Hand-over note, visit to a crop-scouting company

The company checks tomato crops for growers and wants its own fleet of pipe-rail inspection robots. Scouts walking the rows see too little, too late. It needs 50 robots a year and will service them itself, with hand tools, at the growers' sites.

**The site**
- Heating pipes serve as rails: 48 to 51 mm diameter, 550 mm centres, tapered ends up to 51 mm above a concrete path.
- The crop leaves 900 mm of width.
- The robot must change rows by itself, turning within a 2 m circle. The path has magnetic tape and a code plate at each row.
- Air up to 35 °C and 95% humidity, with dripping water.

**What it must do**
- Carry 5 kg of cameras and sensors that see both rows at once.
- Set the camera height over at least 0.9 m, starting no higher than 1.3 m above the pipes.
- Run at 0.9 m/s or more on the pipes and 0.5 m/s on the path.
- Work 7 hours at 220 W average. The depots have 58 V chargers for 48 V batteries.

**Limits**
- No longer than 1.6 m, and no taller than 1.4 m when lowered, for the van.
- No more than 200 kg ready to run. One person must be able to push it away with a flat battery.

**Safety**
- People work in the rows. It must stand within 0.6 m from full speed, and stop safely if it touches someone from any side. Stop functions to ISO 13849-1, PL d.

**Cost and making**
- Build cost up to €20,000 each.
- Our maker is a small sheet-metal and machine shop. There is no budget for moulds or press tools, and there is only one welder, so welding hours are scarce.

**Design reasoning**

**Loads that set the sizes**

I size everything at the 200 kg limit: 1,962 N in all, or 490 N at each of four wheels on the pipes. The hard cases are a stop at 2 m/s² on wet pipe, half the weight on one floor wheel, and a 100 N push on the raised cameras.

**Two kinds of ground**

1. **Two driven floor wheels at mid-length, with four casters.** A steered wheel at one end would turn the robot about an axle some 450 mm from its middle. At 900 x 1,600 mm that sweeps a 2.7 m circle. Turning about the middle sweeps 1.84 m.

2. **Separate running gear for pipes, always in place.** Retracting the floor wheels would take another motor. Instead the rail treads hang 33.5 mm above the path and climb the pipe ends. With the leading axle 17.5 mm up, the middle rises about 10 mm. The floor wheels can droop 15.7 mm, so they keep pushing.

3. **Sprung floor wheels.** Rigid ones would lose grip whenever the casters stood on a high spot. A 5 N/mm spring, compressed 63 mm, gives 315 N. Through levers of 245 and 150 mm that is 514 N at the wheel.

**Grip on wet pipes**

4. **One 400 W servo drives both rail axles by chain.** A 2 m/s² stop needs a friction coefficient of 0.20 with four driven wheels, but 0.41 with one driven axle carrying half the weight. A second gearmotor would also do it, but costs more than a chain.

5. **Stepped nylon rollers on 25 mm axles.** The 100 mm tread runs on the pipe, and the 15 mm shoulder up to a 130 mm drum keeps the gauge. They are turned from bar, so need no mould. Pillow blocks sit 38 mm outside the pipe centres, which keeps axle bending low.

**Height in a short package**

6. **Two nested moving sections, 500 mm each.** One section with 0.9 m of travel and 150 mm left in its guides would be 1,050 mm long. Standing on the mast foot, it would put the cameras about 1.38 m above the pipes.

7. **One 200 W servo for both stages.** A 16 x 5 ball screw lifts the middle section, and a toothed belt lifts the inner one at twice the speed. A second lift motor would have to travel with the mast.

8. **Profile rails, size 15.** The outer carriages are 190 mm apart, the inner ones only 71 mm. That short inner pair is the price of the lowered height. A 6.35 mm doubler backs the outer tube's 3.2 mm wall.

**What each axis needs and has**

- **Rail:** 200 kg x 2 m/s² x 0.05 m = 20 N·m. In a safety stop only the servo's brake acts: 1.3 N·m x 15 = 19.5 N·m, or 1.95 m/s². For driving, the motor gives 17 N·m rated and 40 peak. Peak chain pull is 40 / 0.0325 = 1,230 N, which also loads the reducer's shaft; its supplier must confirm that load. Half the weight at mid-span of one side rail (38.1 x 2 mm tube) gives 221 N·m, about 82 MPa at its screw hole.
- **Floor:** 3% rolling drag plus 0.5 m/s² is 159 N, or 8 N·m a wheel, against 28 rated. With 981 N on a wheel at its bump stop, the 9.5 mm arm is twisted by about 52 N·m, or 36 MPa at its neck.
- **Lift:** I allow 8 kg for the inner section and head and 6 kg for the middle one. With the payload the nut carries (2 x 13 + 6) x 9.81 = 314 N, against 600 rated. At full lift, 100 N at the cameras puts about 1,010 N on an inner carriage, or 253 N on each of its four M4 screws.

**People in the row**

9. **Look ahead, then touch.** Ultrasonic safety rangers trip at 0.85 m. With 0.17 s delay, the stop takes 1.05 x 0.17 + 1.05² / 3.9 = 0.46 m. Below 0.15 m/s the end edges take over: 5 mm to switch and 31 mm to stop, out of 57 mm of foam.

10. **Slow turns.** At 3 degrees a second the flank moves at 34 mm/s. A side edge stops it in 9.1 of its 14.5 mm. The end edges wrap round onto the flanks and switch later, at 5 mm; there the stop takes 11.1 of 14.5 mm. At 5 degrees a second, or 57 mm/s, that stop would take 15.5 mm, more than there is, so the safety relay's limit, still 5 in the model, must be set to 3 before release. A quarter turn then takes at least 30 s.

11. **Held brake release.** A standby pack frees the travel brakes while "push" is held, even with a flat battery.

**Water, wires and access**

12. **A pleated bellows closes the mast.** It stretches to 1,706 mm at full lift, with the sensor cables in an energy chain inside.

13. **Electrics in a closed box under one hatch, battery under the other.** The aluminium floor spreads the heat. Each cable has its own grommet. Long runs lie in ducts on the side rails, wheel cables are tied to the arms, and console wires run inside the handle.

**Making, 50 a year**

- Frame: S235 tube, sawn, with laser-cut brackets, welded in a jig and powder-coated.
- Covers: 1.5 mm steel, laser-cut and bent, with 2.3 mm flanks. Hatches, plinth, head shell and belly pan are aluminium. Bends need room for the tool and its inside radius.
- Welding is kept to frame, arms, shell, handle with console, plinth, head shell and electrics box. The mast is screwed together.
- Mast: sawn aluminium tube, drilled in jigs. Pins set the carriages in line.
- Axles are sawn from bright bar, keyed on the mill and ground; hubs and bushes are turned; nut block and head seat are milled. Two mast caps are printed.
- Bought: servos, reducers, chains, guides, floor wheels, casters, bellows, safety edges, battery and electronics, apart from our own controller board.

**Assembly and service**

1. Bolt rail axles, gearmotor, chains and guard under the coated frame.
2. Add sprung wheels, casters and underside sensors.
3. Build the mast on a bench and bolt it in.
4. Fit the electrics box, battery tray, harness and belly pan.
5. Lower the body shell over the mast, then fit plinth, bellows and head.
6. Fit the handle, battery and hatches; test every stop.

In service, the battery lifts out through its hatch. With the mast lowered and the plinth unscrewed and lifted, two ports line up with the ball nut's grease nipple. Slotted bearing feet tension the long chain.

**Check against the brief**

- Pipes 48 to 51 mm at 550: met by the sizes; climbing worn pipe ends is to be tested.
- Width 900: met, 795 mm. Length 1.6 m: met, 1,430 mm. Lowered height 1.4 m: met, 1,232 mm.
- Turning circle 2 m: met, at most 1.64 m.
- Changing rows by itself: tape sensor and code reader are fitted; to be tested.
- Mass 200 kg: estimated at 150 kg, possibly 170; to be weighed.
- Payload 5 kg, both rows: met, with a window each side.
- Camera travel 0.9 m: met, 1.0 m. Lowest view 1.3 m: met, 1.14 m above the pipes. Sway on the short inner guides is to be tested.
- Speeds 0.9 and 0.5 m/s: met, 1.05 and 0.63 m/s.
- Seven hours at 220 W: met with a new battery, using 1,540 of 1,920 Wh. Once aged below about 80% of its capacity it falls short, and must be replaced by then. Depot charging: met, with a 58 V socket.
- Stop within 0.6 m: 0.46 m if wet nylon grips as assumed and the servo's brake keeps its torque over repeated stops; to be tested.
- Safe touch from any side: not met yet, as the end edges' returns fail at the model's 5 degrees a second. With turns held to 3, the side edges stop it in 3 + 6.1 = 9.1 mm of their 14.5, with 5.4 mm to spare, and the end edges' returns on the flanks in 5 + 6.1 = 11.1 mm, with only 3.4 mm to spare. Their supplier must confirm how far the foam gives, and with what force; to be tested.
- PL d: not met yet. Relay and rangers are rated for it, but on the pipes one unmonitored brake reaches PL c at most. Before release the far axle needs a second brake of 19.5 N·m, switched separately and freed by "push". Still to be worked out are a mount that follows the axle when the long chain is tensioned, protection from drips, and an output to switch it, as every socket of the safety relay is taken. Both together lock the rollers where the grip is below 0.40; sliding at 0.14, the robot would still stand after 1.05 x 0.17 + 1.05² / 2.75 = 0.58 m, which is to be tested on wet pipe. The whole circuit is to be validated.
- Pushing by one person: about 60 N of rolling drag, plus the reducers; to be tested. With a flat battery and the mast raised: not met yet, as the mast can't be lowered by hand and the robot must stay on the pipes.
- Heat, humidity and drips: to be tested.
- Service with hand tools: met, with screwed covers and units.
- €20,000: not costed; bought parts and shop hours, the scarce welding hours among them, are to be priced before release. One motor for four rollers, one for two lift stages, and no moulds serve it.

Other tight spots: the near hubs clear the belly pan's floor by only 2 mm and, with the long chain fully taken up, its upright by 3 mm. On the path the casters stand close together, so a raised mast could tip the robot there. The controller must therefore let the mast rise only while both rail sensors show the robot on the pipes, and block the floor drives and any run off the pipe ends until the lower limit switch shows the mast down. The sensors are wired for this, but the interlock itself isn't in the model yet. Before release there must also be a way to lower it by hand with a flat battery. With the lift's brake freed, the 314 N on the nut would turn the screw with about 0.2 N·m and the mast would run down by itself, so both a release and something to slow it have to be worked out. Until then nobody may push a robot with a raised mast off the pipes. The model has neither the means of lowering by hand nor the second brake for the pipes.

design.py (build123d, millimetres) builds the pieces and their assembly, and ends with product, the parts list, where each made piece names the folder of its shop programs. Its other words: bodies: what moves as one, the first standing still; joins: how the copies of a body hold; joints: a tree, each at 0 in the pose drawn; stops: copies that meet at the end of a range; couples: gears, screws, belts and cables; rolls: how it runs on the floor; springs: their two ends; cables: drawn only; order: each copy with the way it comes from, and how far; show: about six seconds of the product at work; along: threaded on before the wire is fixed; slings: cloth or cord fast to two bodies; yearly: how many are made in a year; spec: the ratings, loads, sizes and flows of such a product; drives: what moves each axis; tools: tool points with their payload; tolerances: datums, sizes and fits that matter, by piece. Part 1 of 5:

FILE: design.py
"""Greenhouse pipe-rail inspection robot. x across the row, y along it (the console is at -y), z up."""

import math
from functools import cache
from itertools import accumulate

from build123d import *


# ---- Stock ----
sheet, sheet_r = 1.52, 1.52  # covers, and their inside bend radius
light, light_r = 2.28, 2.5  # side skirts and aluminium brackets
gauge, gauge_r = 3.04, 3.5  # small brackets
strip, strip_r = 4.76, 5.5  # loaded brackets
heavy, heavy_r = 6.35, 8  # stools
plate = 9.53  # pads and arms
foam, gasket, spacer_d = 3, 2, 8  # closed-cell foam, what it is squeezed to, and the spacers that stop it there
hatch_foam, hatch_gasket = 4.5, 3  # the same under the hatches
rubber = 4  # pads and buffers
seal, sealed = 1, 0.85  # flat rubber gaskets, and what their screws squeeze them to
pitch = {3: 0.5, 4: 0.7, 5: 0.8, 6: 1, 8: 1.25, 10: 1.5, 12: 1.75, 22: 1.5}
clear = {3: 3.4, 4: 4.5, 5: 5.5, 6: 6.6, 8: 9, 10: 11}
clinch_hole = {4: 5.4, 5: 6.4}
rivet_hole, rivet_head, rivet_l = 7, 8.5, 11.5  # countersunk M5 rivet nut
control_hole, notch_w, notch_top = 22.3, 3.2, 12.95  # IEC 60947-5-1 mounting hole, with the notch for controls that are turned

# ---- Body shell ----
body_w = 750
body_l = 1300
deck_z, skirt_z = 280, 60
flat_w, facet_angle, corner_r = 506, 10, 45
end_return = 110  # where the end skirts are welded to the side skirts
bumper_h, bumper_out, bumper_r = 45, 22.5, 12
bumper_deep, carrier_t = 65, 8  # the end edges' depth along the row, and the carrier behind every edge's foam
window_w, window_h, panel_z, recess = 486, 106, 197, 10
panel_w, panel_h = window_w - 6, window_h - 6
panel_holes = [(x, z) for x in (-233, 0, 233) for z in (-41, 41)]
panel_opening = (446, 62)
gauge_x, button_x, socket_x = -189, -87, 117
gauge_hole = (46, 26)
ranger_along, ranger_z, ranger_w, ranger_h, ranger_screws = 34, 238, 38, 68, (-22, 22)
ranger_t, ranger_slant = 17, 30  # its face is slanted toward the middle of the path
edge_screws, side_edge_screws = (-200, -100, 0, 100, 200), (-520, -312, -104, 104, 312, 520)
plinth_w, plinth_z, plinth_slope = 296, 392, 48
plinth_foot, plinth_screw, plinth_screw_xs, plinth_hole = 270, 260, (-190, 0, 190), 150
deck_hole, deck_hole_r, upstand_h = 300, 20, 20
hatch_y, hatch_w, hatch_l, hatch_r, hatch_lap = 416, 560, 252, 27, 18
hatch_corner = (hatch_r + hatch_lap / 2) * math.cos(math.radians(45)) - hatch_r
hatch_quarter = [(56, (hatch_l + hatch_lap) / 2), (168, (hatch_l + hatch_lap) / 2), (hatch_w / 2 + hatch_corner, hatch_l / 2 + hatch_corner), ((hatch_w + hatch_lap) / 2, 42)]
hatch_holes = [(a * x, b * y) for x, y in hatch_quarter for a in (-1, 1) for b in (-1, 1)]
lidar_y, lidar_w, lidar_holes = 608, 56, [(x, y) for x in (-20, 20) for y in (-20, 20)]
far_stop_at = (140, lidar_y)  # the second emergency stop, under the lidar's plane
deck_under = deck_z - sheet
facet_back = (body_w - flat_w) / 2 * math.tan(math.radians(facet_angle))

# ---- Handle and console ----
handle_d, handle_wall, handle_x, handle_y, handle_z, handle_r = 31.75, 2, 289, -590, 759, 50
foot_d, cable_hole = 72, 24
foot_holes = [(26 * math.cos(math.radians(a)), 26 * math.sin(math.radians(a))) for a in (0, 120, 240)]
console_w, console_h, console_d, console_r, console_tilt = 346, 228, 70, 20, 15
handle_end = console_w / 2 - 5
screen_x, screen_z, screen_w, screen_h = -44, 3, 203, 146
screen_hole, screen_depth, screen_screws = (192, 138), 28, (-25, 25)  # 7-inch cut-out
stop_at, start_at, buzzer_at, selector_at = (91, 43), (139, 43), (91, -44), (139, -44)
lamp_x, antenna_xs = -115, (75, 117)
rim_w = 16
back_holes = [(x, s * (console_h / 2 - 10)) for x in (-140, 20, 140) for s in (-1, 1)]
router_at, router_size = (-20, 0), (80, 56, 24)

# ---- Frame ----
tube, tube_wall, tube_r = 38.1, 2, 4
pad_z = 120
frame_under = pad_z + plate
frame_z, frame_top = frame_under + tube / 2, frame_under + tube
side_x, end_y, outer_cross_y, inner_cross_y = 321, -handle_y, 330, 150
cross_l = 2 * side_x - tube
stool_w, stool_l, stool_x = 112, 64, 280
post_x, plug_t = 232, 3
stay_gap, stay_h, end_stays, side_stays = 1.5, 30, (-245, -40, 40, 245), (-300, 0, 300)
duct_w, duct_ends, duct_screws_y = 40, (-200, 200), (-120, 120)
bearer_x, bearer_h, bearer_w, bearer_foot = 62, 92, 45, 36
belly_w, belly_l, belly_z, belly_screw_x = 472, 760, 40, 250
tongue_w, tongue_y, tongue_h, belly_lip = 256, -500, 121, 13  # the tongue clears the near hubs with the long chain fully taken up
tray_screws_y, guard_screws_y = (hatch_y - 100, hatch_y + 100), (-300, 0, 300)
electrics_screws_y = tuple(-y for y in tray_screws_y)
hanger_holes, hanger_z, hanger_foot_z, sensor_out = (-12, 12), 42, 104, 18

# ---- Rail running gear: fits heating pipes of 48 to 51 mm at 550 centres, whose tapered ends lie up to 51 above the headland ----
chain_pitch, chain_half, chain_pins, teeth, short_links, long_links = 12.7, 5.9, 17, 16, 16, 71  # 08B-1; links from centre to centre
rail_gauge, axle_y = 550, long_links * chain_pitch / 2
tread_d, drum_d, drum_x = 100, 130, 135
flange_x, tread_x, tread_end = rail_gauge / 2 - 27, rail_gauge / 2 - 21, rail_gauge / 2 + 15
block_x, block_h, block_bolts, block_base = 313, 36.5, 105, 15  # UCP205
axle_z = pad_z - block_h
axle_bore, axle_d, axle_l, axle_lead = 25, 24.97, 732, 0.3  # 25 h7 once plated
key_w, key_h, key_floor, keyway_top = 8, 7, 8.5, 15.8  # DIN 6885
hub_boss_d, hub_boss_l, hub_d, hub_t, hub_pilot_d, hub_pilot_l, hub_circle = 45, 20, 80, 10, 40, 15, 62
hub_set_z, hub_set_l, pocket_d, pocket_floor = -hub_t - hub_boss_l / 2, 12, 6.2, 9.5  # each hub's set screw ends in a pocket of the axle, which fixes the gauge
sprocket_r = chain_pitch / 2 / math.sin(math.pi / teeth)
long_chain_x, short_chain_x = 358.5, 68
hub_key_x, hub_key_l, sprocket_key_l, sprocket_key = drum_x - 8, 36, 20, 9
keyways = [(-hub_key_x, hub_key_l), (short_chain_x + sprocket_key, sprocket_key_l), (hub_key_x, hub_key_l), (long_chain_x - sprocket_key, sprocket_key_l)]
gearmotor_x, gearmotor_y = 48, -axle_y + short_links * chain_pitch
gearmotor_screw_x, gearmotor_screws, reducer_circle, elbow = 22, (-45, 45), 52, 85
guard_x, wear_size = 342, (22, 860, 3)
shoe_d, shoe_l, shoe_y, shoe_travel = 30, 27, 150, 10  # the shoes carry the long chain's upper run; the pillow blocks' slots take up 18 of chain
shoe_z = axle_z + sprocket_r - chain_half - shoe_d / 2

# ---- Floor running gear ----
floor_d, floor_w, track = 200, 45, 380
arm_x, pivot_z, spring_x, spring_y, tab_z = 150, 90, 126, 95, 100
arm_mid = arm_x + plate / 2
arm_wheel, arm_nose = (inner_cross_y, floor_d / 2 - pivot_z), (inner_cross_y + spring_y + 3, tab_z + plate / 2 - pivot_z)
hub_seat_d, hub_seat_circle, wheel_circle, wheel_face = 82, 102, 48, 40
boss_d, boss_l, bush_d, bush_l, bush_lip, sleeve_d, pivot_hole = 30, 50, 20, 15, 2, 16, 10.2
sleeve_l = boss_l + 2 * bush_lip + 0.6  # the bolt clamps the cheeks to it, and the arm keeps its end play
clevis_w, clevis_l = sleeve_l + 0.3 + 2 * strip, 44
bush_grip = 0.06  # the bush's interference; its bore closes by as much
droop, bump = 6, 5  # degrees: 16 down and 13 up at the wheel
spring_d, spring_wire, spring_coils, spring_free = 36, 4, 16, 175  # 5 N/mm: 315 N level, 185 N at full droop
spring_post_l, spring_seat = 54, 42
tab_slot = (15, 24, 5)  # over the whole swing it leaves the rod 4.3 along the arm and 2.5 across, for the welded frame's tolerance
tenon_w, tenon_l, tenon_play = 20, 8, 0.3  # places the tab in the arm for welding
spring_z = frame_top + spring_post_l
spring_l = spring_z - tab_z - plate
rod_d, rod_end_z, droop_d, droop_bore = 25.4, 52, 25, 9.5  # the rubber buffers are stretched over the rod's stem
stop_lever = inner_cross_y + spring_y + droop_d / 2
bump_z = pivot_z + (tab_z + plate - pivot_z) / math.cos(math.radians(bump)) + stop_lever * math.tan(math.radians(bump))
droop_z = pivot_z + (tab_z - pivot_z) / math.cos(math.radians(droop)) - stop_lever * math.tan(math.radians(droop))
caster_d, caster_w, caster_trail = 80, 32, 24
casters = [(-107, -577), (107, -577), (-160, 581), (160, 581)]  # the far pair swivels past the rail wheels with the long chain fully taken up
caster_holes = [(x, y) for x in (-36, 36) for y in (-22.5, 22.5)]

# ---- Servos: 60 flange, 50 pilot, four holes on 70, 14 shaft ----
servo_w, servo_pilot, servo_circle, servo_shaft, servo_flange = 60, 50, 70, 14, 7
servo_l = {200: 110, 400: 132}
input_clamp, coupling_clamp = (11, 18), 10.5  # offset and height of the clamp screws

# ---- Mast; heights are those of the lowered mast ----
stroke, lifted = 500, 177  # of each moving section
foot_z = frame_top + bearer_h
foot_top = foot_z + plate
foot_size, foot_bolts = (216, 204), [(x, y) for x in (-88, 88) for y in (-80, 80)]
outer_w, outer_wall, outer_l = 127, 3.175, 785
middle_w, middle_d, inner_w, inner_d, mast_wall, mast_r = 82.55, 88.9, 44.45, 50.8, 4.76, 1
guide_h, rail_w, rail_h, rail_pitch, rail_start, carriage_w, carriage_l, carriage_holes = 24, 15, 12.5, 60, 20, 34, 56.8, 26  # size 15
middle_y = -inner_d / 2 - guide_h - mast_wall + middle_d / 2
outer_y = middle_y + middle_d / 2 + guide_h + outer_wall - outer_w / 2
buffer_d, buffer_h = 15, 15  # the lowered sections can sink 6 into their buffers before metal meets
stop_w, stop_h, stop_top, stop_screws = 34, 15.3, 17.5, (-11, 11)  # a padded block under each rail meets the lower carriage
stop_z = stop_top - rubber - plate
middle_z, middle_l, middle_rail = foot_top + buffer_h, 775, 755
lantern_d, lantern_h, lantern_bore, lantern_flange, lantern_t, lantern_circle = 56, 76, 36, 100, 6, 86
lantern_top, support_circle, lantern_windows = foot_top + lantern_h, 44, (13, 35)
screw_d, screw_lead, screw_l, nut_d, nut_circle, nut_flange = 16, 5, 580, 28, 38, 10  # 1605 ball screw
relief_d, relief = 12.7, 1  # a groove past the rail screws' tips
bore_play = 1.2  # a plug lies against the walls that it is screwed to, and leaves the tubes' tolerance to the other side
nut_block_z, nut_block_h, nut_block_screws, nut_block_side_y, nut_buffers = 374, 22, (-26, 26), -43, (-24, 24)
grease_z, grease_port = nut_block_z - nut_flange / 2, 12  # with the mast lowered, two ports line up with the ball nut's nipple
inner_z = nut_block_z + nut_block_h + buffer_h
inner_l, inner_rail = 689, 630
seat_w, seat_t, seat_depth, seat_screws = 80, 10, 30, [(y, z) for y in (-10, 10) for z in (8, 22)]
seat_holes = [(x, y) for x in (-30, 30) for y in (-30, 30)]
outer_carriages = (middle_z + stop_top + stroke + carriage_l / 2, 1020)
middle_carriages = (inner_z + stop_top + stroke + carriage_l / 2, 1028)
pin_d = 3
pin_drop = (carriage_l + pin_d) / 2  # each carriage slides down its rail onto a pin, which holds it in line with its screws
pin_side = (carriage_w + pin_d) / 2  # and is pushed against a second pin while they are tightened, which sets the sections parallel within 1 mrad
outer_top = foot_top + outer_l
cap_gap, cap_rim, cap_fit = 2, 1.6, 0.3  # the caps lead the bellows' guide frames onto the sections: room for what slides through, the rim at the top, and the fit on the tube
outer_cap_h, cap_skirt, cap_wall, outer_cap_screws = 26, 12, 2, (-40, 40)
middle_cap_h, cap_lug, rib_ramp, middle_cap_screws = 33, 14, 3, (-22, 2)
doubler_w, doubler_zs, doubler_ramp = 120, (785, outer_top - cap_skirt), 5
doubler_screws = [(x, z + u) for z in outer_carriages for x in (-52, 52) for u in (-carriage_holes / 2, carriage_holes / 2)]
counterbore_d, counterbore_h = {4: 8.5, 5: 10.5}, 3  # the doubler's screw heads lie below its face, where the bellows slides
pulley_d, pulley_seat, pulley_y, spacer_l, pulley_window = 48, 21.98, -10, 6, 56
pulley_zs = (nut_block_z + nut_block_h / 2, 1022)
belt_w, belt_t, belt_pitch = 10, 1.5, 5  # AT5: its back runs on the idlers; its teeth face outward and are left off
tooth_tip, tooth_h, tooth_flank, tooth_play = 2.5, 1.2, 25, 0.1  # the AT5 tooth of ISO 17396, and the play on each flank of its pocket
belt_x, belt_r = middle_w / 2 + spacer_l + 3.5, (pulley_d + belt_t) / 2
clamp_l, clamp_w, clamp_side, clamp_screws, clamp_screw_y, keeper_screws = 40, 20, 7, (-12, 12), 8, (-4, 4)
clamp_z, anchor_z, clamp_bolt_z, tension_slot = 442, 960, 25.5, (15, 8.4)
clamp_y, anchor_y = pulley_y + belt_r, pulley_y - belt_r
clamp_h, anchor_h = belt_x + belt_w / 2 + 0.2 - inner_w / 2, 14
clamp_slot, belt_slit, clamp_teeth = belt_w + 1.7, 1.6, 7
keeper_t = 1.9  # the moving keeper passes the outer section's wall at 2.4
cleat_w, cleat_h, cleat_foot, cleat_bolt, cleat_float = 110, 100, 36, 24, 11  # the wide bolt holes let the column centre itself on the ball screw
cleat_holes, cleat_bolts = [(x, z) for x in (-44, 44) for z in (30, 58, 86)], (-35, 35)
foot_buffers = [(s * (middle_w / 2 - 2.5), middle_y - middle_d / 2 + 2.5) for s in (-1, 1)]
limit_x, flag_up, limit_screws = 32, 120, (-8, 8)
limit_zs = (middle_z + flag_up + 3, middle_z + flag_up + stroke - 3)
chain_x, chain_fixed_y, chain_moving_y, chain_fixed_z, chain_loop_z = -51, 10, -46, 1015, 480  # energy chain
riser_at, limit_riser_at, riser_hole, head_hole = (chain_x, 50), (40, 49), 18, 16

# ---- Bellows and head ----
head_w, head_d, head_h = 208, 196, 122
head_z = inner_z + inner_l + seat_t + 2 * lifted
bellows_frame = 6
bellows_folds = [(3, 118, 84)] * 18 + [  # pitch; half widths at the corner ears and at the root
    (7, 118, 84), (8, 118, 84), (11, 117, 83), (30, 112, 82), (42, 110, 82), (46, 109, 81), (48, 108, 80), (50, 108, 80), (52, 108, 80), (54, 106, 80), (54, 105, 79),
    (55, 104, 78), (55, 102, 76), (56, 100, 75), (56, 98, 73), (57, 96, 72), (58, 95, 72), (58, 93, 72), (60, 92, 72), (62, 92, 72), (57, 92, 72), (30, 88, 72)]
bellows_pleat, bellows_ear = 32, 14  # the cloth from root to crest, and how far an ear runs along a side; the packed folds are the reserve for full lift
bellows_deeper = 4  # along the row
bellows_foot_holes = [(x, y) for x in (-102, 102) for y in (-102, 102)]
bellows_head_holes = [(x, y) for x in (-88, 88) for y in (-68, 68)]
head_screws, head_screw_z = (-70, 70), 16
camera_z, camera_back, camera_screws = 66, 71, (-47.5, 47.5)
pane_size, pane_hole = (132, 46, 3), (116, 30)
vent_at, vent_hole = (-11, 89), 12.2
head_hub_at, head_hub_size, air_z = (0, 64), (70, 44, 26), 80
head_play = 1  # between base and shell, for four coats and the brake's tolerance

# ---- Battery and electrics ----
battery_size, grip_x, grip_size, grip_d = (420, 240, 104), 155, (76, 120, 42), 14
strap_w, strap_screw_x, pad_l, pad_squeeze = 40, 227, 400, 0.6
fuse_size, fuse_ats = (26, 56, 28), ((252, -58), (252, 58))  # main and charging, on the battery's tray
electrics_y, electrics_l, electrics_w = -hatch_y, 276, 676  # every unit on it, with its screws and plugs, lies under the hatch
electrics_top = frame_top + gauge
driver_size, driver_y, driver_xs = (30, 100, 66), -390, (-72, -16, 40, 96)  # left, rail, lift, right
driver_sockets = [(0, 12), (0, 32), (0, 52)]  # motor, encoder, supply
block_size, supply_at, bus_at = (50, 36, 36), (240, -358), (164, -358)
contactor_size, contactor_ats = (44, 44, 56), ((234, -412), (158, -412))
precharge_size, precharge_at = (40, 30, 30), (158, -462)
charging_size, charging_at = (40, 30, 30), (224, -305)
converter_size, converter_ats = (64, 74, 32), ((-144, -380), (-234, -380))
computer_size, computer_at = (150, 96, 46), (-185, -491)
relay_size, relay_at = (110, 45, 66), (125, -512)
standby_size, standby_at = (36, 80, 60), (238, -492)
board_size, board_corner, board_t, board_at, standoff_h = (130, 100), 3, 1.6, (-20, -491), 12
board_holes = [(x, y) for x in (-60, 60) for y in (-45, 45)] + [(0, y) for y in (-31, 31)]
board_plugs = {"supply": (-48, 42), "drivers": (-31, 42), "guide": (-12, 42), "low limit": (7, 42), "high limit": (25, 42), "far rail": (43, 42), "computer": (-57, 0),
               "console": (-42, -42), "power": (-22, -42), "panel": (-3, -42), "near rail": (37, -42), "safety": (57, 0)}
ear = 7  # from a unit's side to its fixing screw
wall_out = 7  # a wall on the plate follows the hatch's opening this far outside it, and is sealed against the deck under the kerb
wall_w, wall_l, wall_r = hatch_w + 2 * wall_out, hatch_l + 2 * wall_out, hatch_r + wall_out  # at the middle of its sheet
bulb_d, bulb_squeezed, seal_w, seal_grip = 9, 6, 7, 6
wall_h = deck_under - bulb_squeezed - electrics_top
entry_hole, grommet_d, grommet_lip = 12, 16, 2
wall_vent_at = (-150, 230)
wall_entries = {  # each cable has a grommet of its own: its place along that side, its height, and the cable's diameter
    "front": {"lamp": (-245, 230, 4), "screen": (-236, 248, 6), "gauge": (-189, 235, 3), "code reader": (-145, 238, 4), "Ethernet": (-125, 246, 5), "power button": (-42, 197, 3),
              "main switch": (-10, 197, 5), "near rail": (17, 196, 3), "charging socket": (69, 245, 6), "selector": (125, 258, 4), "near edge": (141, 241, 3), "start button": (235, 236, 4),
              "near stop": (245, 252, 4)},
    "rear": {"head supply": (-216, 238, 5), "head data": (-45, 196, 5), "low limit": (11, 238, 3), "high limit": (44.5, 244, 3), "far edge": (101, 254, 3), "far rangers": (117, 212, 4),
             "charging fuse": (236, 244, 6),
             **{f"{lead} {k + 1}": (x, electrics_top + z, d) for k, x in enumerate(driver_xs) for lead, (_, z), d in zip(("motor", "encoder"), driver_sockets, (6, 5))}},
    "left": {"guide sensor": (-449, 230, 3), "far rail": (-449, 252, 3), "lidar": (-413, 238, 4)},
    "right": {"near release": (-490, 256, 4), "near rangers": (-486, 234.5, 4), "far stop": (-356, 258, 4), "battery minus": (-349, 236, 5), "far release": (-326, 248, 3)},
}


# ---- Features that many pieces share ----
X, Y, Z = Vector(1, 0, 0), Vector(0, 1, 0), Vector(0, 0, 1)
STAND = (Align.CENTER, Align.CENTER, Align.MIN)
HANG = (Align.CENTER, Align.CENTER, Align.MAX)


def on(point, way, x=None):
    """The place at point whose z axis runs along way."""
    return Plane(origin=point, x_dir=x, z_dir=way).location


def ring(d, count, start=45):
    """Points evenly spaced on a circle."""
    return [(d / 2 * math.cos(math.radians(start + k * 360 / count)), d / 2 * math.sin(math.radians(start + k * 360 / count))) for k in range(count)]


def grid(a, b):
    return [(x, y) for x in (-a / 2, a / 2) for y in (-b / 2, b / 2)]


def bent(points, t, r):
    """The section of a bent sheet: points are the corners of one skin, the metal lies to their left, r is the inside radius (or one for each bend)."""
    p = [Vector(*q) for q in points]
    ways = [(b - a).normalized() for a, b in zip(p, p[1:])]
    lefts = [Z.cross(u) for u in ways]
    edges = [Edge.make_line(q, q + n * t) for q, n in ((p[0], lefts[0]), (p[-1], lefts[-1]))]
    for depth in (0, t):
        last = p[0] + lefts[0] * depth
        for k, inside in enumerate(r if isinstance(r, list) else [r] * (len(p) - 2)):
            side = 1 if ways[k].cross(ways[k + 1]).Z > 0 else -1
            skin = inside + t if side > 0 else inside
            centre = p[k + 1] - ways[k] * skin * math.tan(math.radians(ways[k].get_angle(ways[k + 1])) / 2) + lefts[k] * skin * side
            arc = [centre - n.normalized() * (skin * side - depth) for n in (lefts[k], lefts[k] + lefts[k + 1], lefts[k + 1])]
            edges += [Edge.make_line(last, arc[0]), Edge.make_three_point_arc(*arc)]
            last = arc[2]
        edges.append(Edge.make_line(last, p[-1] + lefts[-1] * depth))
    return Face(Wire.combine(edges)[0])


def channel(w, h, t, r):
    """The section of a U, w by h outside, its back on the x axis."""
    return bent([(-w / 2, h), (-w / 2, 0), (w / 2, 0), (w / 2, h)], t, r)


def turned(points):
    """The half section of a round piece about z, from (diameter, z)."""
    return Face(Wire.make_polygon([(d / 2, 0, z) for d, z in points]))


def tube_section(w, h, wall, r):
    with BuildSketch() as section:
        RectangleRounded(w, h, r)
        if r > wall:
            RectangleRounded(w - 2 * wall, h - 2 * wall, r - wall, mode=Mode.SUBTRACT)
        else:
            Rectangle(w - 2 * wall, h - 2 * wall, mode=Mode.SUBTRACT)
    return section.sketch


def between(xs, ys, r=0):
    """A rectangle between limits, with corners of radius r."""
    with BuildSketch() as outline:
        with Locations((sum(xs) / 2, sum(ys) / 2)):
            Rectangle(xs[1] - xs[0], ys[1] - ys[0])
        if r:
            fillet(outline.vertices(), r)
    return outline.sketch


def taper(levels, mode=Mode.ADD):
    """Flat faces through rectangles, each given by its height and its limits in x and y."""
    loft([Pos(0, 0, z) * between(xs, ys) for z, xs, ys in levels], ruled=True, mode=mode)


def wider(limits, by):
    return (limits[0] - by, limits[1] + by)


def holes(d, depth, points, way=Z):
    """Holes from points on a face that looks along way."""
    with Locations(*[on(p, way) for p in points]):
        Cylinder(d / 2, depth, align=HANG, mode=Mode.SUBTRACT)


def blind_threads(d, depth, points, way=Z):
    """Tapped holes, drilled three pitches deeper than the thread."""
    holes(d, depth, points, way)
    holes(d - pitch[d], depth + 3 * pitch[d], points, way)


def notches(points):
    """Keep controls from turning in their holes."""
    for x, y in points:
        block((x - notch_w / 2, x + notch_w / 2), (y, y + notch_top), (0, sheet), Mode.SUBTRACT)


def block(xs, ys, zs, mode=Mode.ADD):
    """A box between limits."""
    with Locations((sum(xs) / 2, sum(ys) / 2, sum(zs) / 2)):
        Box(abs(xs[1] - xs[0]), abs(ys[1] - ys[0]), abs(zs[1] - zs[0]), mode=mode)


def boss(d, height, points=((0, 0, 0),), way=Z):
    """Round bosses that rise from points along way."""
    with Locations(*[on(p, way) for p in points]):
        Cylinder(d / 2, height, align=STAND)


def both(half):
    return (-half, half)


def at_z(points, z):
    return [(x, y, z) for x, y in points]


# ---- Frame ----
side_rail_holes = [on((0, y, tube / 2), Z) for y in tray_screws_y + electrics_screws_y + duct_screws_y] + [on((0, y, -tube / 2), -Z) for y in guard_screws_y]
cross_member_holes = [on((x, 0, -tube / 2), -Z) for x in both(belly_screw_x)]
end_member_holes = [on((x + u, s * tube / 2, 0), Y * s) for x, s in ((0, 1), (rail_gauge / 2, -1)) for u in hanger_holes]


def rivet_seats(places):
    with Locations(*places):
        CounterSinkHole(rivet_hole / 2, rivet_head / 2, tube_wall, 90)


def make_side_rail():
    with BuildPart() as piece:
        extrude(Plane.XZ * tube_section(tube, tube, tube_wall, tube_r), amount=end_y + tube / 2, both=True)
        rivet_seats(side_rail_holes)
        holes(12, tube_wall, [(block_x - side_x, y + v, -tube / 2) for y in both(axle_y) for v in both(block_bolts / 2)], -Z)  # for the tips of the pillow block bolts
    return piece.part


def make_cross_member():
    with BuildPart() as piece:
        extrude(Plane.YZ * tube_section(tube, tube, tube_wall, tube_r), amount=cross_l / 2, both=True)
        rivet_seats(cross_member_holes)
    return piece.part


def make_end_member():
    with BuildPart() as piece:
        extrude(Plane.YZ * tube_section(tube, tube, tube_wall, tube_r), amount=cross_l / 2, both=True)
        rivet_seats(end_member_holes)
    return piece.part


def make_bearing_pad():
    with BuildPart() as piece:
        with BuildSketch():
            RectangleRounded(38, 144, 3)
            with GridLocations(0, block_bolts, 1, 2):
                Circle(10 / 2, mode=Mode.SUBTRACT)
        extrude(amount=plate)
    return piece.part


def make_caster_pad():
    with BuildPart() as piece:
        with BuildSketch():
            RectangleRounded(100, 72, 6)
            with Locations(*caster_holes):
                Circle(8 / 2, mode=Mode.SUBTRACT)
        extrude(amount=plate)
    return piece.part


gearmotor_pad_y = -(outer_cross_y + inner_cross_y) / 2


def make_gearmotor_pad():
    with BuildPart() as piece:
        with BuildSketch():
            Rectangle(50, outer_cross_y - inner_cross_y - tube)
            with Locations(*[(0, gearmotor_y - gearmotor_pad_y + y) for y in gearmotor_screws]):
                Circle(8 / 2, mode=Mode.SUBTRACT)
        extrude(amount=plate)
    return piece.part


def make_deck_stool():
    """Stands on its legs; z = 0 is the face under the deck, and the legs point to +z."""
    with BuildPart() as piece:
        extrude(Plane.XZ * channel(stool_w, deck_under - frame_top, heavy, heavy_r), amount=stool_l / 2, both=True)
        holes(cable_hole, heavy, [(handle_x - stool_x, 0, heavy)])
        holes(6, heavy, [(handle_x - stool_x + x, y, heavy) for x, y in foot_holes])
    return piece.part


post_l = deck_under - frame_top - plug_t


def make_deck_post():
    """Props the deck under the plinth's feet."""
    with BuildPart() as piece:
        extrude(tube_section(tube, tube, tube_wall, tube_r), amount=post_l)
    return piece.part


def make_end_stay():
    """Backs the skirt behind a safety edge; x runs out from the end member, and y up from its middle."""
    reach, low = body_l / 2 - sheet - stay_gap - end_y - tube / 2, skirt_z - frame_z
    with BuildPart() as piece:
        with BuildSketch() as outline:
            Polygon((0, -24), (reach - 14, low + 6), (reach, low + 6), (reach, low + bumper_h), (0, stay_h / 2), align=None)
            fillet([v for v in outline.vertices() if v.X > 1], 3)
        extrude(amount=strip)
    return piece.part


def make_side_stay():
    """Backs a side skirt, and keeps it off the long chain."""
    with BuildPart() as piece:
        with BuildSketch() as outline:
            Rectangle(body_w / 2 - light - stay_gap - side_x - tube / 2, stay_h, align=(Align.MIN, Align.CENTER))
            fillet(outline.vertices().group_by(Axis.X)[-1], 5)
        extrude(amount=strip)
    return piece.part


def make_mast_bearer():
    with BuildPart() as piece:
        extrude(Plane.XZ * bent([(bearer_w, bearer_h), (0, bearer_h), (0, 0), (bearer_foot, 0)], strip, strip_r), amount=inner_cross_y + 12, both=True)
        holes(clear[10], strip, [(x - bearer_x, y, bearer_h) for x, y in foot_bolts if x > 0])
    return piece.part


def make_pivot_clevis():
    drop = frame_under - pivot_z
    with BuildPart() as piece:
        extrude(Plane.XZ * channel(clevis_w, drop + 18, strip, strip_r), amount=clevis_l / 2, both=True)
        chamfer(piece.edges().filter_by(Axis.X).group_by(Axis.Z)[-1], 8)
        holes(pivot_hole, clevis_w, [(clevis_w / 2, 0, drop)], X)
    return piece.part


def make_spring_post():
    with BuildPart() as piece:
        extrude(tube_section(tube, tube, tube_wall, tube_r), amount=spring_post_l)
    return piece.part


def make_spring_bracket():
    """Caps the post, and reaches over the spring."""
    reach = inner_cross_y - spring_y
    with BuildPart() as piece:
        with BuildSketch():
            with Locations((0, reach / 2)):
                RectangleRounded(spring_seat, reach + spring_seat, 6)
            Circle(10 / 2, mode=Mode.SUBTRACT)
        extrude(amount=plate)
    return piece.part


def make_belly_pan():
    half, h, lip = belly_w / 2, frame_under - belly_z - sheet, belly_screw_x + 14
    with BuildPart() as piece:
        extrude(Plane.XZ * bent([(-lip, h), (-half, h), (-half, 0), (half, 0), (half, h), (lip, h)], sheet, sheet_r), amount=belly_l / 2, both=True)
        extrude(Plane.YZ * bent([(tongue_y, tongue_h), (tongue_y, 0), (-belly_l / 2, 0)], sheet, sheet_r), amount=tongue_w / 2, both=True)  # guards the short chain
        block(both(half - 6), both(belly_l / 2 + belly_lip), (0, sheet))  # keeps fingers out of the nip at the rail wheels
        with BuildSketch():
            with GridLocations(track - 18, 0, 2, 1):  # floor wheels and their arms
                RectangleRounded(78, floor_d, 10)
            with GridLocations(0, 560, 1, 2):  # drains
                Circle(6)
        extrude(amount=sheet, mode=Mode.SUBTRACT)
        holes(clear[5] + 1, sheet, [(x, y, h + sheet) for x in both(belly_screw_x) for y in both(outer_cross_y) + both(inner_cross_y)])
    return piece.part


def make_chain_guard():
    """A trough round the long chain; its outer wall and its ends rise to the skirt's edge."""
    h, w, half, lip, bend = frame_under - belly_z, body_w / 2 - guard_x, axle_y + 50, skirt_z - belly_z - 2, sheet + sheet_r
    with BuildPart() as piece:
        extrude(Plane.XZ * bent([(side_x - guard_x - 14, h - sheet), (0, h - sheet), (0, 0), (w, 0), (w, lip)], sheet, sheet_r), amount=half - bend, both=True)
        extrude(Plane.YZ.offset(w / 2) * channel(2 * half, lip, sheet, sheet_r), amount=w / 2 - bend, both=True)
        for s in (-1, 1):  # clears the pillow blocks and the sprockets' hubs
            block((-50, sheet), (s * (axle_y - 80), s * half), (14, h), Mode.SUBTRACT)
        with BuildSketch(Plane.YZ):
            with Locations(*[(y, shoe_z - belly_z + shoe_travel / 2 - 2) for y in both(shoe_y)]):
                SlotCenterToCenter(shoe_travel, clear[8], rotation=90)
        extrude(amount=sheet, mode=Mode.SUBTRACT)
        holes(clear[5] + 1, sheet, [(side_x - guard_x, y, h) for y in guard_screws_y])
    return piece.part


def make_sensor_hanger():
    """Carries the code reader at the console end and the guide sensor at the far end."""
    drop = frame_z - hanger_z
    with BuildPart() as piece:
        with BuildSketch():
            with Locations((0, -drop / 2)):
                RectangleRounded(44, drop + 20, 4)
            with Locations(*[(x, 0) for x in hanger_holes]):
                Circle(clear[5] / 2, mode=Mode.SUBTRACT)
            with Locations(*[(x, -drop) for x in hanger_holes]):
                Circle(clear[4] / 2, mode=Mode.SUBTRACT)
        extrude(amount=gauge)
    return piece.part


def make_rail_sensor_bracket():
    drop = frame_z - hanger_foot_z
    with BuildPart() as piece:
        extrude(Plane.YZ * bent([(-sensor_out - 11, -drop), (0, -drop), (0, 12)], gauge, gauge_r), amount=20, both=True)
        holes(clear[5], gauge, [(x, 0, 0) for x in hanger_holes], Y)
        holes(12.5, gauge, [(0, -sensor_out, gauge - drop)])
    return piece.part


# ---- Rail drive ----
def make_axle():
    with BuildPart() as piece:
        Cylinder(axle_d / 2, axle_l, rotation=(0, 90, 0))
        chamfer(piece.edges().filter_by(GeomType.CIRCLE), axle_lead)
        with BuildSketch(Plane.XY.offset(key_floor)):
            for x, length in keyways:
                with Locations((x, 0)):
                    SlotOverall(length, key_w)
        extrude(amount=key_h, mode=Mode.SUBTRACT)
        holes(pocket_d, axle_bore / 2 - pocket_floor, [(x, 0, -axle_bore / 2) for x in both(drum_x + hub_set_z)], -Z)
    return piece.part


hub_section = [(axle_bore + 2, -hub_t - hub_boss_l), (hub_boss_d - 2, -hub_t - hub_boss_l), (hub_boss_d, 1 - hub_t - hub_boss_l), (hub_boss_d, -hub_t), (hub_d - 1, -hub_t), (hub_d, 0.5 - hub_t),
               (hub_d, -0.5), (hub_d - 1, 0), (hub_pilot_d - 0.05, 0), (hub_pilot_d - 0.05, hub_pilot_l - 1), (hub_pilot_d - 2, hub_pilot_l), (axle_bore + 2, hub_pilot_l),
               (axle_bore, hub_pilot_l - 1), (axle_bore, 1 - hub_t - hub_boss_l)]


def make_wheel_hub():
    with BuildPart() as piece:
        revolve(turned(hub_section))
        block((0, keyway_top), both(key_w / 2), (-hub_t - hub_boss_l, hub_pilot_l), Mode.SUBTRACT)
        holes(clear[6], hub_t, at_z(ring(hub_circle, 4), 0))
        holes(6, hub_boss_d / 2, [(-hub_boss_d / 2, 0, hub_set_z)], -X)
    return piece.part


roller_l, roller_seat, roller_thread = tread_end - drum_x, 75, 18
roller_section = [(hub_pilot_d + 2, 0), (drum_d - 6, 0), (drum_d, 3), (drum_d, flange_x - drum_x - 2), (drum_d - 4, flange_x - drum_x + 0.8), (tread_d, tread_x - drum_x), (tread_d, roller_l - 2),
                  (tread_d - 4, roller_l), (axle_bore + 2.2, roller_l), (axle_bore + 0.2, roller_l - 1), (axle_bore + 0.2, roller_l - roller_seat), (28, roller_l - roller_seat),
                  (28, hub_pilot_l + 1), (hub_pilot_d, hub_pilot_l + 1), (hub_pilot_d, 1)]


def make_rail_wheel():
    """A stepped roller: the tread runs on the pipe, and the drum's shoulder keeps the gauge."""
    with BuildPart() as piece:
        revolve(turned(roller_section))
        blind_threads(6, roller_thread, at_z(ring(hub_circle, 4), 0), -Z)
    return piece.part


def make_gearmotor_bracket():
    """x = 0 is the reducer's face, z = 0 its axis."""
    top = frame_under - axle_z
    with BuildPart() as piece:
        extrude(Plane.XZ * bent([(strip, -37), (strip, top), (gearmotor_screw_x - gearmotor_x - 16, top)], strip, strip_r), amount=62, both=True)
        chamfer(piece.edges().filter_by(Axis.X).group_by(Axis.Z)[0], 22)
        holes(40.2, strip, [(strip, 0, 0)], X)
        holes(clear[5], strip, [(strip, y, z) for y, z in ring(reducer_circle, 4)], X)
        with BuildSketch(Plane.XY.offset(top - strip)):  # slots to tension the short chain
            with Locations(*[(gearmotor_screw_x - gearmotor_x, y) for y in gearmotor_screws]):
                SlotOverall(17, clear[8], rotation=90)
        extrude(amount=strip, mode=Mode.SUBTRACT)
    return piece.part


shoe_section = [(0, 0), (shoe_d - 2, 0), (shoe_d, 1), (shoe_d, shoe_l - 1), (shoe_d - 2, shoe_l), (0, shoe_l)]


def make_tension_shoe():
    with BuildPart() as piece:
        revolve(turned(shoe_section))
        holes(8, shoe_l, [(0, 0, shoe_l)])
    return piece.part


# ---- Floor drive ----
def make_swing_arm():
    """Flat, about its pivot; x runs to the wheel."""
    eyes = [(Vector(0, 0), 22), (Vector(*arm_wheel), 62), (Vector(*arm_nose), 26)]
    with BuildPart() as piece:
        with BuildSketch():
            for (a, ra), (b, rb) in zip(eyes, eyes[1:]):
                lean = math.degrees(math.acos((ra - rb) / (b - a).length))
                right, left = ((b - a).normalized().rotate(Axis.Z, turn) for turn in (-lean, lean))
                Polygon(a + right * ra, b + right * rb, b + left * rb, a + left * ra, align=None)
            for centre, r in eyes:
                with Locations(centre):
                    Circle(r)
            Circle(boss_d / 2 + 0.1, mode=Mode.SUBTRACT)
            with Locations(arm_wheel):
                Circle(hub_seat_d / 2, mode=Mode.SUBTRACT)
                with PolarLocations(hub_seat_circle / 2, 6, start_angle=30):
                    Circle(clear[6] / 2, mode=Mode.SUBTRACT)
            with Locations((inner_cross_y + spring_y, arm_nose[1])):  # for the spring tab's tenon
                Rectangle(tenon_w + tenon_play, plate + tenon_play, mode=Mode.SUBTRACT)
        extrude(amount=plate)
    return piece.part


boss_section = [(bush_d + 1, 0), (boss_d - 1, 0), (boss_d, 0.5), (boss_d, boss_l - 0.5), (boss_d - 1, boss_l), (bush_d + 1, boss_l), (bush_d, boss_l - 0.5), (bush_d, 0.5)]


def make_pivot_boss():
    with BuildPart() as piece:
        revolve(turned(boss_section))
    return piece.part


bush_bore = sleeve_d + bush_grip
bush_section = [(sleeve_d + 1, bush_lip), (28, bush_lip), (28, 0), (bush_d + bush_grip, 0), (bush_d + bush_grip, 0.6 - bush_l), (bush_d - 0.8, -bush_l), (bush_bore, -bush_l), (bush_bore, bush_lip - 0.5)]


def make_pivot_bush():
    with BuildPart() as piece:
        revolve(turned(bush_section))
    return piece.part


sleeve_od = sleeve_d - 0.06
sleeve_section = [(pivot_hole, 0), (sleeve_od - 1, 0), (sleeve_od, 0.5), (sleeve_od, sleeve_l - 0.5), (sleeve_od - 1, sleeve_l), (pivot_hole, sleeve_l)]


def make_pivot_sleeve():
    with BuildPart() as piece:
        revolve(turned(sleeve_section))
    return piece.part


def make_spring_tab():
    reach = arm_x - spring_x
    with BuildPart() as piece:
        with BuildSketch() as outline:
            Rectangle(2 * reach, spring_seat)
            fillet(outline.vertices().group_by(Axis.X)[0], 10)
            with Locations((reach, 0)):
                Rectangle(tenon_l, tenon_w, align=(Align.MIN, Align.CENTER))
            RectangleRounded(*tab_slot, mode=Mode.SUBTRACT)
        extrude(amount=plate)
    return piece.part


rod_stud, rod_body, rod_l, rod_thread, rod_bar = 24, spring_z - bump_z - rubber, spring_z - rod_end_z, 24, 6
rod_section = [(0, rod_stud), (8, rod_stud), (10, rod_stud - 1), (10, 3.15), (7.7, 3.15), (7.7, 0), (rod_d - 1, 0), (rod_d, -0.5), (rod_d, -rod_body), (10, -rod_body), (10, 1 - rod_l), (8, -rod_l), (0, -rod_l)]


def make_spring_rod():
    """Guides the spring. Its shoulder carries the bump buffer, and its lower nut sets the droop."""
    with BuildPart() as piece:
        revolve(turned(rod_section))
        holes(rod_bar, rod_d, [(rod_d / 2, 0, -rod_body / 2)], X)  # for a tommy bar
    return piece.part


def make_wheel_spring():
    with BuildPart() as piece:
        with BuildSketch():
            Circle(spring_d / 2)
            Circle(spring_d / 2 - spring_wire, mode=Mode.SUBTRACT)
        extrude(amount=spring_l)
    return piece.part


def make_droop_buffer():
    with BuildPart() as piece:
        with BuildSketch():
            Circle(droop_d / 2)
            Circle(droop_bore / 2, mode=Mode.SUBTRACT)
        extrude(amount=rubber)
    return piece.part


# ---- Mast ----
def rail_holes(length):
    """Along a size 15 rail, from its lower end."""
    count = int((length - 20) // rail_pitch)
    return [(length - count * rail_pitch) / 2 + k * rail_pitch for k in range(count + 1)]


cleat_screws = [(x, outer_y + s * (outer_w / 2 + cleat_bolt)) for x in cleat_bolts for s in (-1, 1)]


def make_mast_foot():
    with BuildPart() as piece:
        with BuildSketch():
            RectangleRounded(*foot_size, 10)
        extrude(amount=plate)
        holes(servo_pilot, plate, [(0, 0, plate)])  # locates the servo from below and the lantern from above
        holes(clear[10], plate, at_z(foot_bolts, plate))
        holes(riser_hole, plate, at_z([riser_at, limit_riser_at], plate))
        holes(8, plate, at_z(cleat_screws, plate))
        holes(5, plate, at_z(ring(servo_circle, 4) + ring(lantern_circle, 4, 0), plate))
        holes(4, plate, at_z(foot_buffers, plate))
    return piece.part


def make_mast_cleat():
    with BuildPart() as piece:
        extrude(Plane.YZ * bent([(0, cleat_h), (0, 0), (cleat_foot, 0)], strip, strip_r), amount=cleat_w / 2, both=True)
        holes(clear[5], strip, [(x, strip, z) for x, z in cleat_holes], Y)
        holes(cleat_float, strip, [(x, cleat_bolt, strip) for x in cleat_bolts])
    return piece.part


lantern_section = [(lantern_bore, -4), (servo_pilot - 1.2, -4), (servo_pilot - 0.03, -3.4), (servo_pilot - 0.03, 0), (lantern_flange - 1, 0), (lantern_flange, 0.5), (lantern_flange, lantern_t - 0.5),
                   (lantern_flange - 1, lantern_t), (lantern_d, lantern_t), (lantern_d, lantern_h - 0.5), (lantern_d - 1, lantern_h), (lantern_bore + 1, lantern_h), (lantern_bore, lantern_h - 0.5)]


def make_screw_lantern():
    """Carries the ball screw's fixed bearing over the coupling."""
    with BuildPart() as piece:
        revolve(turned(lantern_section))
        holes(clear[5], lantern_t, at_z(ring(lantern_circle, 4, 0), lantern_t))
        blind_threads(4, 10, at_z(ring(support_circle, 4), lantern_h))
        holes(8, lantern_d / 2, [(lantern_d / 2, -coupling_clamp, z) for z in lantern_windows], X)  # for the coupling's key
    return piece.part


pulley_window_z = pulley_zs[0] + stroke - foot_top


def make_outer_section():
    half = outer_w / 2
    with BuildPart() as piece:
        extrude(tube_section(outer_w, outer_w, outer_wall, mast_r), amount=outer_l)
        for s in (-1, 1):
            holes(clinch_hole[5], outer_wall, [(x, s * half, z) for x, z in cleat_holes], Y * s)
        holes(clear[4], outer_wall, [(x, half, z - foot_top + u) for z in outer_carriages for x, u in grid(carriage_holes, carriage_holes)], Y)
        holes(clear[3], outer_wall, [(limit_x, half, z - foot_top + u) for z in limit_zs for u in limit_screws], Y)
        holes(clear[4], outer_wall, [(half, anchor_y + clamp_screw_y - outer_y, anchor_z - foot_top + u) for u in clamp_screws], X)
        holes(clear[4], outer_wall, [(-half, chain_fixed_y + 10 - outer_y, chain_fixed_z - foot_top - u) for u in (6, 20)], -X)
        holes(clinch_hole[5], outer_wall, [(x, half, z - foot_top) for x, z in doubler_screws], Y)
        holes(clear[pin_d], outer_wall, [(0, half, z - foot_top - pin_drop) for z in outer_carriages], Y)
        holes(pin_d, outer_wall, [(pin_side, half, z - foot_top) for z in outer_carriages], Y)
        holes(3, outer_wall, [(x, half, outer_l - cap_skirt / 2) for x in outer_cap_screws], Y)
        holes(grease_port, outer_wall, [(-half, -outer_y, grease_z - foot_top)], -X)
        holes(pulley_window, outer_wall, [(half, pulley_y - outer_y, pulley_window_z)], X)  # at full lift the lower pulley comes out here
    return piece.part


doubler_seats = {5: doubler_screws, 4: [(x, z + u) for z in outer_carriages for x, u in grid(carriage_holes, carriage_holes)]}


def make_doubler_blank():
    with BuildPart() as piece:
        extrude(between(both(doubler_w / 2), doubler_zs, 4), amount=heavy)
    return piece.part


def make_mast_doubler():
    """Takes the carriages' load across the outer section's wall to its corners; y is the height above the floor."""
    low = doubler_zs[0]
    with BuildPart() as piece:
        add(make_doubler_blank())
        with BuildSketch(Plane.YZ):  # a ramp for the bellows on its way up
            Polygon((low, heavy - doubler_ramp), (low + doubler_ramp, heavy), (low, heavy), align=None)
        extrude(amount=doubler_w / 2, both=True, mode=Mode.SUBTRACT)
        for d, points in doubler_seats.items():
            holes(clear[d], heavy, at_z(points, heavy))
            holes(counterbore_d[d], counterbore_h, at_z(points, heavy))
        holes(pin_d, heavy, [(0, z - pin_drop, heavy) for z in outer_carriages])
        holes(7, heavy, [(-limit_x, limit_zs[1] + u, heavy) for u in limit_screws])  # for the heads of the upper limit switch's screws
    return piece.part


outer_back, outer_inside = outer_y + outer_w / 2, outer_w / 2 - outer_wall
middle_xs, middle_ys = both(middle_w / 2), (middle_y - middle_d / 2, middle_y + middle_d / 2)
belt_way, chain_way = (pulley_y - 30, clamp_y + clamp_side + 3), (chain_moving_y - 9, chain_fixed_y + 18)


def make_outer_cap():
    """A hollow taper from the middle section out to the doubler's face; about the screw's axis, with z = 0 on the outer section's top."""
    inside = both(outer_w / 2 + cap_fit), (outer_back - outer_w - 2 * cap_fit, outer_back)
    xs, ys = wider(inside[0], cap_wall), both(outer_back + heavy)
    mouth = wider(middle_xs, cap_gap), wider((middle_ys[0] - 2.2, middle_ys[1] + rail_h), cap_gap)  # the carriages' screw heads pass on one side, the rail on the other
    skin = [(-cap_skirt, wider(xs, -lead_in), (ys[0] + lead_in, ys[1])), (2 * lead_in - cap_skirt, xs, ys), (cap_wall, xs, ys), (outer_cap_h, *(wider(m, cap_rim) for m in mouth))]
    hollow = [(-cap_skirt, *inside), (0, *inside), (outer_cap_h - cap_wall, *mouth), (outer_cap_h, *mouth)]
    flare = [(0, 0), (outer_inside, 0), (outer_inside, 2 * cap_wall), (outer_inside + outer_cap_h / 2, outer_cap_h), (0, outer_cap_h)]
    with BuildPart() as piece:
        taper(skin)
        extrude(between(wider(xs, cap_rim), wider(ys, cap_rim), 8), amount=outer_cap_h + 1, both=True, mode=Mode.INTERSECT)  # blunts the corners
        taper(hollow, Mode.SUBTRACT)
        for s, (near, far) in ((1, belt_way), (-1, chain_way)):  # flared, to lead the belt's keeper and the chain's links back into the tube
            with BuildSketch(Plane.XZ.offset(-far)):
                Polygon(*[(s * x, z) for x, z in flare][::s], align=None)
            extrude(amount=far - near, mode=Mode.SUBTRACT)
        with Locations(*[on((x, ys[1], -cap_skirt / 2), Y) for x in outer_cap_screws]):
            CounterSinkHole(clear[3] / 2, sunk_head / 2, heavy, 90)
    return piece.part


def make_middle_cap():
    """A taper from the inner section out to the middle one, with a rib over the pulley and one over the rail; z = 0 is the tube's top."""
    mouth = wider((-inner_w / 2 - 2.8, inner_w / 2), cap_gap), wider((-inner_d / 2 - rail_h, inner_d / 2), cap_gap)  # the seat's screw heads pass on one side, the rail on another
    xs, ys = (middle_xs[0], belt_x + 7), (middle_ys[0], middle_ys[1] + rail_h)
    bore, lug_ys = middle_w / 2 - mast_wall, wider(middle_ys, -mast_wall - cap_fit)
    with BuildPart() as piece:
        taper([(0, (xs[0], xs[1] - rib_ramp), ys), (rib_ramp, xs, ys), (middle_cap_h, *(wider(m, cap_rim) for m in mouth))])
        with BuildSketch():
            add(between(middle_xs, middle_ys, mast_r))
            add(between((0, xs[1]), (anchor_y, clamp_y)))
            add(between(both(rail_w / 2), (0, ys[1])))
        extrude(amount=middle_cap_h, mode=Mode.INTERSECT)
        for lug_xs in ((-bore, mouth[0][0]), (-mouth[0][0], bore - 2 * cap_fit)):
            extrude(between(lug_xs, lug_ys, mast_r), amount=-cap_lug)
        chamfer(piece.edges().group_by(Axis.Z)[0], lead_in)
        extrude(between(*mouth, mast_r), amount=middle_cap_h, mode=Mode.SUBTRACT)
        holes(4, 7, [(-bore, y, -cap_lug / 2) for y in middle_cap_screws], -X)  # for heat-set inserts
    return piece.part


slot_y, slot_w = clamp_y + clamp_side - clamp_w / 2 - middle_y, clamp_w + 4
slot_z, slot_l = clamp_z + stroke / 2 - middle_z, stroke + clamp_l + 16


def make_middle_section():
    side, back = middle_w / 2, middle_d / 2
    with BuildPart() as piece:
        extrude(tube_section(middle_w, middle_d, mast_wall, mast_r), amount=middle_l)
        with BuildSketch(Plane.YZ.offset(side)):  # the belt clamp of the inner section runs here
            with Locations((slot_y, slot_z)):
                RectangleRounded(slot_w, slot_l, 5)
            with Locations((pulley_y - middle_y, pulley_zs[1] - middle_z)):  # tensions the belt
                SlotOverall(*tension_slot, rotation=90)
        extrude(amount=-mast_wall, mode=Mode.SUBTRACT)
        holes(tension_slot[1], mast_wall, [(side, pulley_y - middle_y, pulley_zs[0] - middle_z)], X)
        holes(4, mast_wall, [(0, back, rail_start + z) for z in rail_holes(middle_rail)] + [(x, back, stop_z + plate / 2) for x in stop_screws], Y)
        holes(5, mast_wall, [(limit_x, back, flag_up)], Y)
        holes(clear[4], mast_wall, [(x, -back, z - middle_z + u) for z in middle_carriages for x, u in grid(carriage_holes, carriage_holes)], -Y)
        holes(pin_d, mast_wall, [(x, -back, z - middle_z - u) for z in middle_carriages for x, u in ((0, pin_drop), (-pin_side, 0))], -Y)
        holes(clear[3], mast_wall, [(-side, y - middle_y, middle_l - cap_lug / 2) for y in middle_cap_screws], -X)
        holes(clear[5], mast_wall, [(x, back, pulley_zs[0] - middle_z) for x in nut_block_screws], Y)
        holes(clear[5], mast_wall, [(side, nut_block_side_y - middle_y, pulley_zs[0] - middle_z)], X)
        holes(grease_port, mast_wall, [(-side, -middle_y, grease_z - middle_z)], -X)
    return piece.part


def make_inner_section():
    with BuildPart() as piece:
        extrude(tube_section(inner_w, inner_d, mast_wall, mast_r), amount=inner_l)
        holes(4, mast_wall, [(0, -inner_d / 2, rail_start + z) for z in rail_holes(inner_rail)] + [(x, -inner_d / 2, stop_z + plate / 2) for x in stop_screws], -Y)
        holes(4, mast_wall, [(inner_w / 2, clamp_y - clamp_screw_y, clamp_z - inner_z + u) for u in clamp_screws], X)
        holes(clear[5], mast_wall, [(-inner_w / 2, y, inner_l - z) for y, z in seat_screws], -X)
    return piece.part


def stop_outline():
    with BuildSketch() as outline:
        with Locations((0, stop_h / 2)):
            RectangleRounded(stop_w, stop_h, 1)
    return outline.sketch

def make_stop_block():
    with BuildPart() as piece:
        extrude(stop_outline(), amount=plate)
        holes(clear[4], stop_h, [(x, stop_h, plate / 2) for x in stop_screws], Y)
    return piece.part


def make_stop_pad():
    with BuildPart() as piece:
        extrude(stop_outline(), amount=rubber)
    return piece.part


nut_block_size = (middle_w - 2 * mast_wall - bore_play, middle_d - 2 * mast_wall - bore_play)
nut_block_at, nut_block_r, lead_in = (bore_play / 2, middle_y + bore_play / 2), 2, 0.8
nut_block_side, nut_block_back = middle_w / 2 - mast_wall, middle_y + middle_d / 2 - mast_wall
relief_y = nut_block_back + relief_d / 2 - relief


def make_nut_block():
    """About the screw's axis; it lies in the middle section's corner, against the rail's wall and the pulleys' wall."""
    with BuildPart() as piece:
        with BuildSketch():
            with Locations(nut_block_at):
                RectangleRounded(*nut_block_size, nut_block_r)
        extrude(amount=nut_block_h)
        chamfer(piece.edges().group_by(Axis.Z)[-1], lead_in)
        holes(nut_d, nut_block_h, [(0, 0, nut_block_h)])
        holes(relief_d, nut_block_h, [(0, relief_y, nut_block_h)])
        holes(5, nut_block_h, at_z(ring(nut_circle, 4), nut_block_h))
        blind_threads(4, 8, [(x, 4, nut_block_h) for x in nut_buffers])
        blind_threads(5, 10, [(x, nut_block_back, nut_block_h / 2) for x in nut_block_screws], Y)
        blind_threads(5, 10, [(nut_block_side, nut_block_side_y, nut_block_h / 2)], X)
        blind_threads(8, 15, [(nut_block_side, pulley_y, nut_block_h / 2)], X)
    return piece.part


seat_plug, seat_plug_at = (inner_w - 2 * mast_wall - bore_play, inner_d - 2 * mast_wall - bore_play), (-bore_play / 2, 0)


def make_head_seat():
    """Plugs the inner section; z = 0 is the face under the head, and the plug points to +z."""
    with BuildPart() as piece:
        with BuildSketch():
            RectangleRounded(seat_w, seat_w, 8)
        extrude(amount=seat_t)
        with BuildSketch(Plane.XY.offset(seat_t)):
            with Locations(seat_plug_at):
                RectangleRounded(*seat_plug, 3)
        extrude(amount=seat_depth)
        chamfer(piece.edges().group_by(Axis.Z)[-1], lead_in)
        holes(6, seat_t, at_z(seat_holes, seat_t))
        blind_threads(5, 10, [(mast_wall - inner_w / 2, y, seat_t + z) for y, z in seat_screws], -X)
    return piece.part


pulley_section = [(22.8, 6), (22.8, 7), (53, 7), (53, 6.2), (pulley_d, 5.4), (pulley_d, -5.4), (53, -6.2), (53, -7), (19.5, -7), (19.5, -3.5), (pulley_seat, -3.5), (pulley_seat, 3.5), (22.8, 4)]


def make_belt_pulley():
    """A flanged idler on a 608 bearing."""
    with BuildPart() as piece:
        revolve(turned(pulley_section))
    return piece.part


spacer_section = [(8.2, 0), (16, 0), (16, 1.5), (12, 1.5), (12, spacer_l), (8.2, spacer_l)]


def make_pulley_spacer():
    with BuildPart() as piece:
        revolve(turned(spacer_section))
    return piece.part


tooth_xs = [(k - (clamp_teeth - 1) / 2) * belt_pitch for k in range(clamp_teeth)]
tooth_slope = math.tan(math.radians(tooth_flank))
tooth_apex, tooth_r = belt_t / 2 + tooth_h + (tooth_tip / 2 + tooth_play) / tooth_slope, 1  # where a pocket's flanks would meet, and the radius that joins them
keeper_holes, sunk_head = [(x, -clamp_screw_y) for x in keeper_screws], 6.72


def grip_outline():
    with BuildSketch() as outline:
        with Locations((0, clamp_side - clamp_w / 2)):
            RectangleRounded(clamp_l, clamp_w, 2)
    return outline.sketch


def belt_grip(height):
    """A block on z = 0 with the belt's slot along x in its top, a pocket for each tooth, and the keeper's threads."""
    with BuildSketch(mode=Mode.PRIVATE) as pocket:
        Polygon((-tooth_apex * tooth_slope, 0), (tooth_apex * tooth_slope, 0), (0, tooth_apex), align=None)
        fillet(pocket.vertices().sort_by(Axis.Y)[-1], tooth_r)
    extrude(grip_outline(), amount=height)
    block(both(clamp_l / 2), both(belt_slit / 2), (height - clamp_slot, height), Mode.SUBTRACT)
    for x in tooth_xs:
        extrude(Pos(x, 0, height) * pocket.sketch, amount=-clamp_slot, mode=Mode.SUBTRACT)
    blind_threads(3, 7, at_z(keeper_holes, height))


def make_belt_keeper(t=keeper_t):
    """Closes the belt's slot in the clamp."""
    with BuildPart() as piece:
        extrude(grip_outline(), amount=t)
        holes(clear[4], t, [(x, -clamp_screw_y, t) for x in clamp_screws])
        with Locations(*at_z(keeper_holes, t)):
            CounterSinkHole(clear[3] / 2, sunk_head / 2, t, 90)
    return piece.part


def make_anchor_keeper():
    """Closes the slot in the anchor, and packs it off the outer section's wall."""
    return make_belt_keeper(gauge)


def make_belt_clamp():
    with BuildPart() as piece:
        belt_grip(clamp_h)
        holes(clear[4], clamp_h, [(x, -clamp_screw_y, clamp_h) for x in clamp_screws])
        holes(7.5, clamp_h - clamp_bolt_z, [(x, -clamp_screw_y, clamp_h) for x in clamp_screws])
    return piece.part


def make_belt_anchor():
    with BuildPart() as piece:
        belt_grip(anchor_h)
        holes(4, anchor_h, [(x, -clamp_screw_y, anchor_h) for x in clamp_screws])
    return piece.part
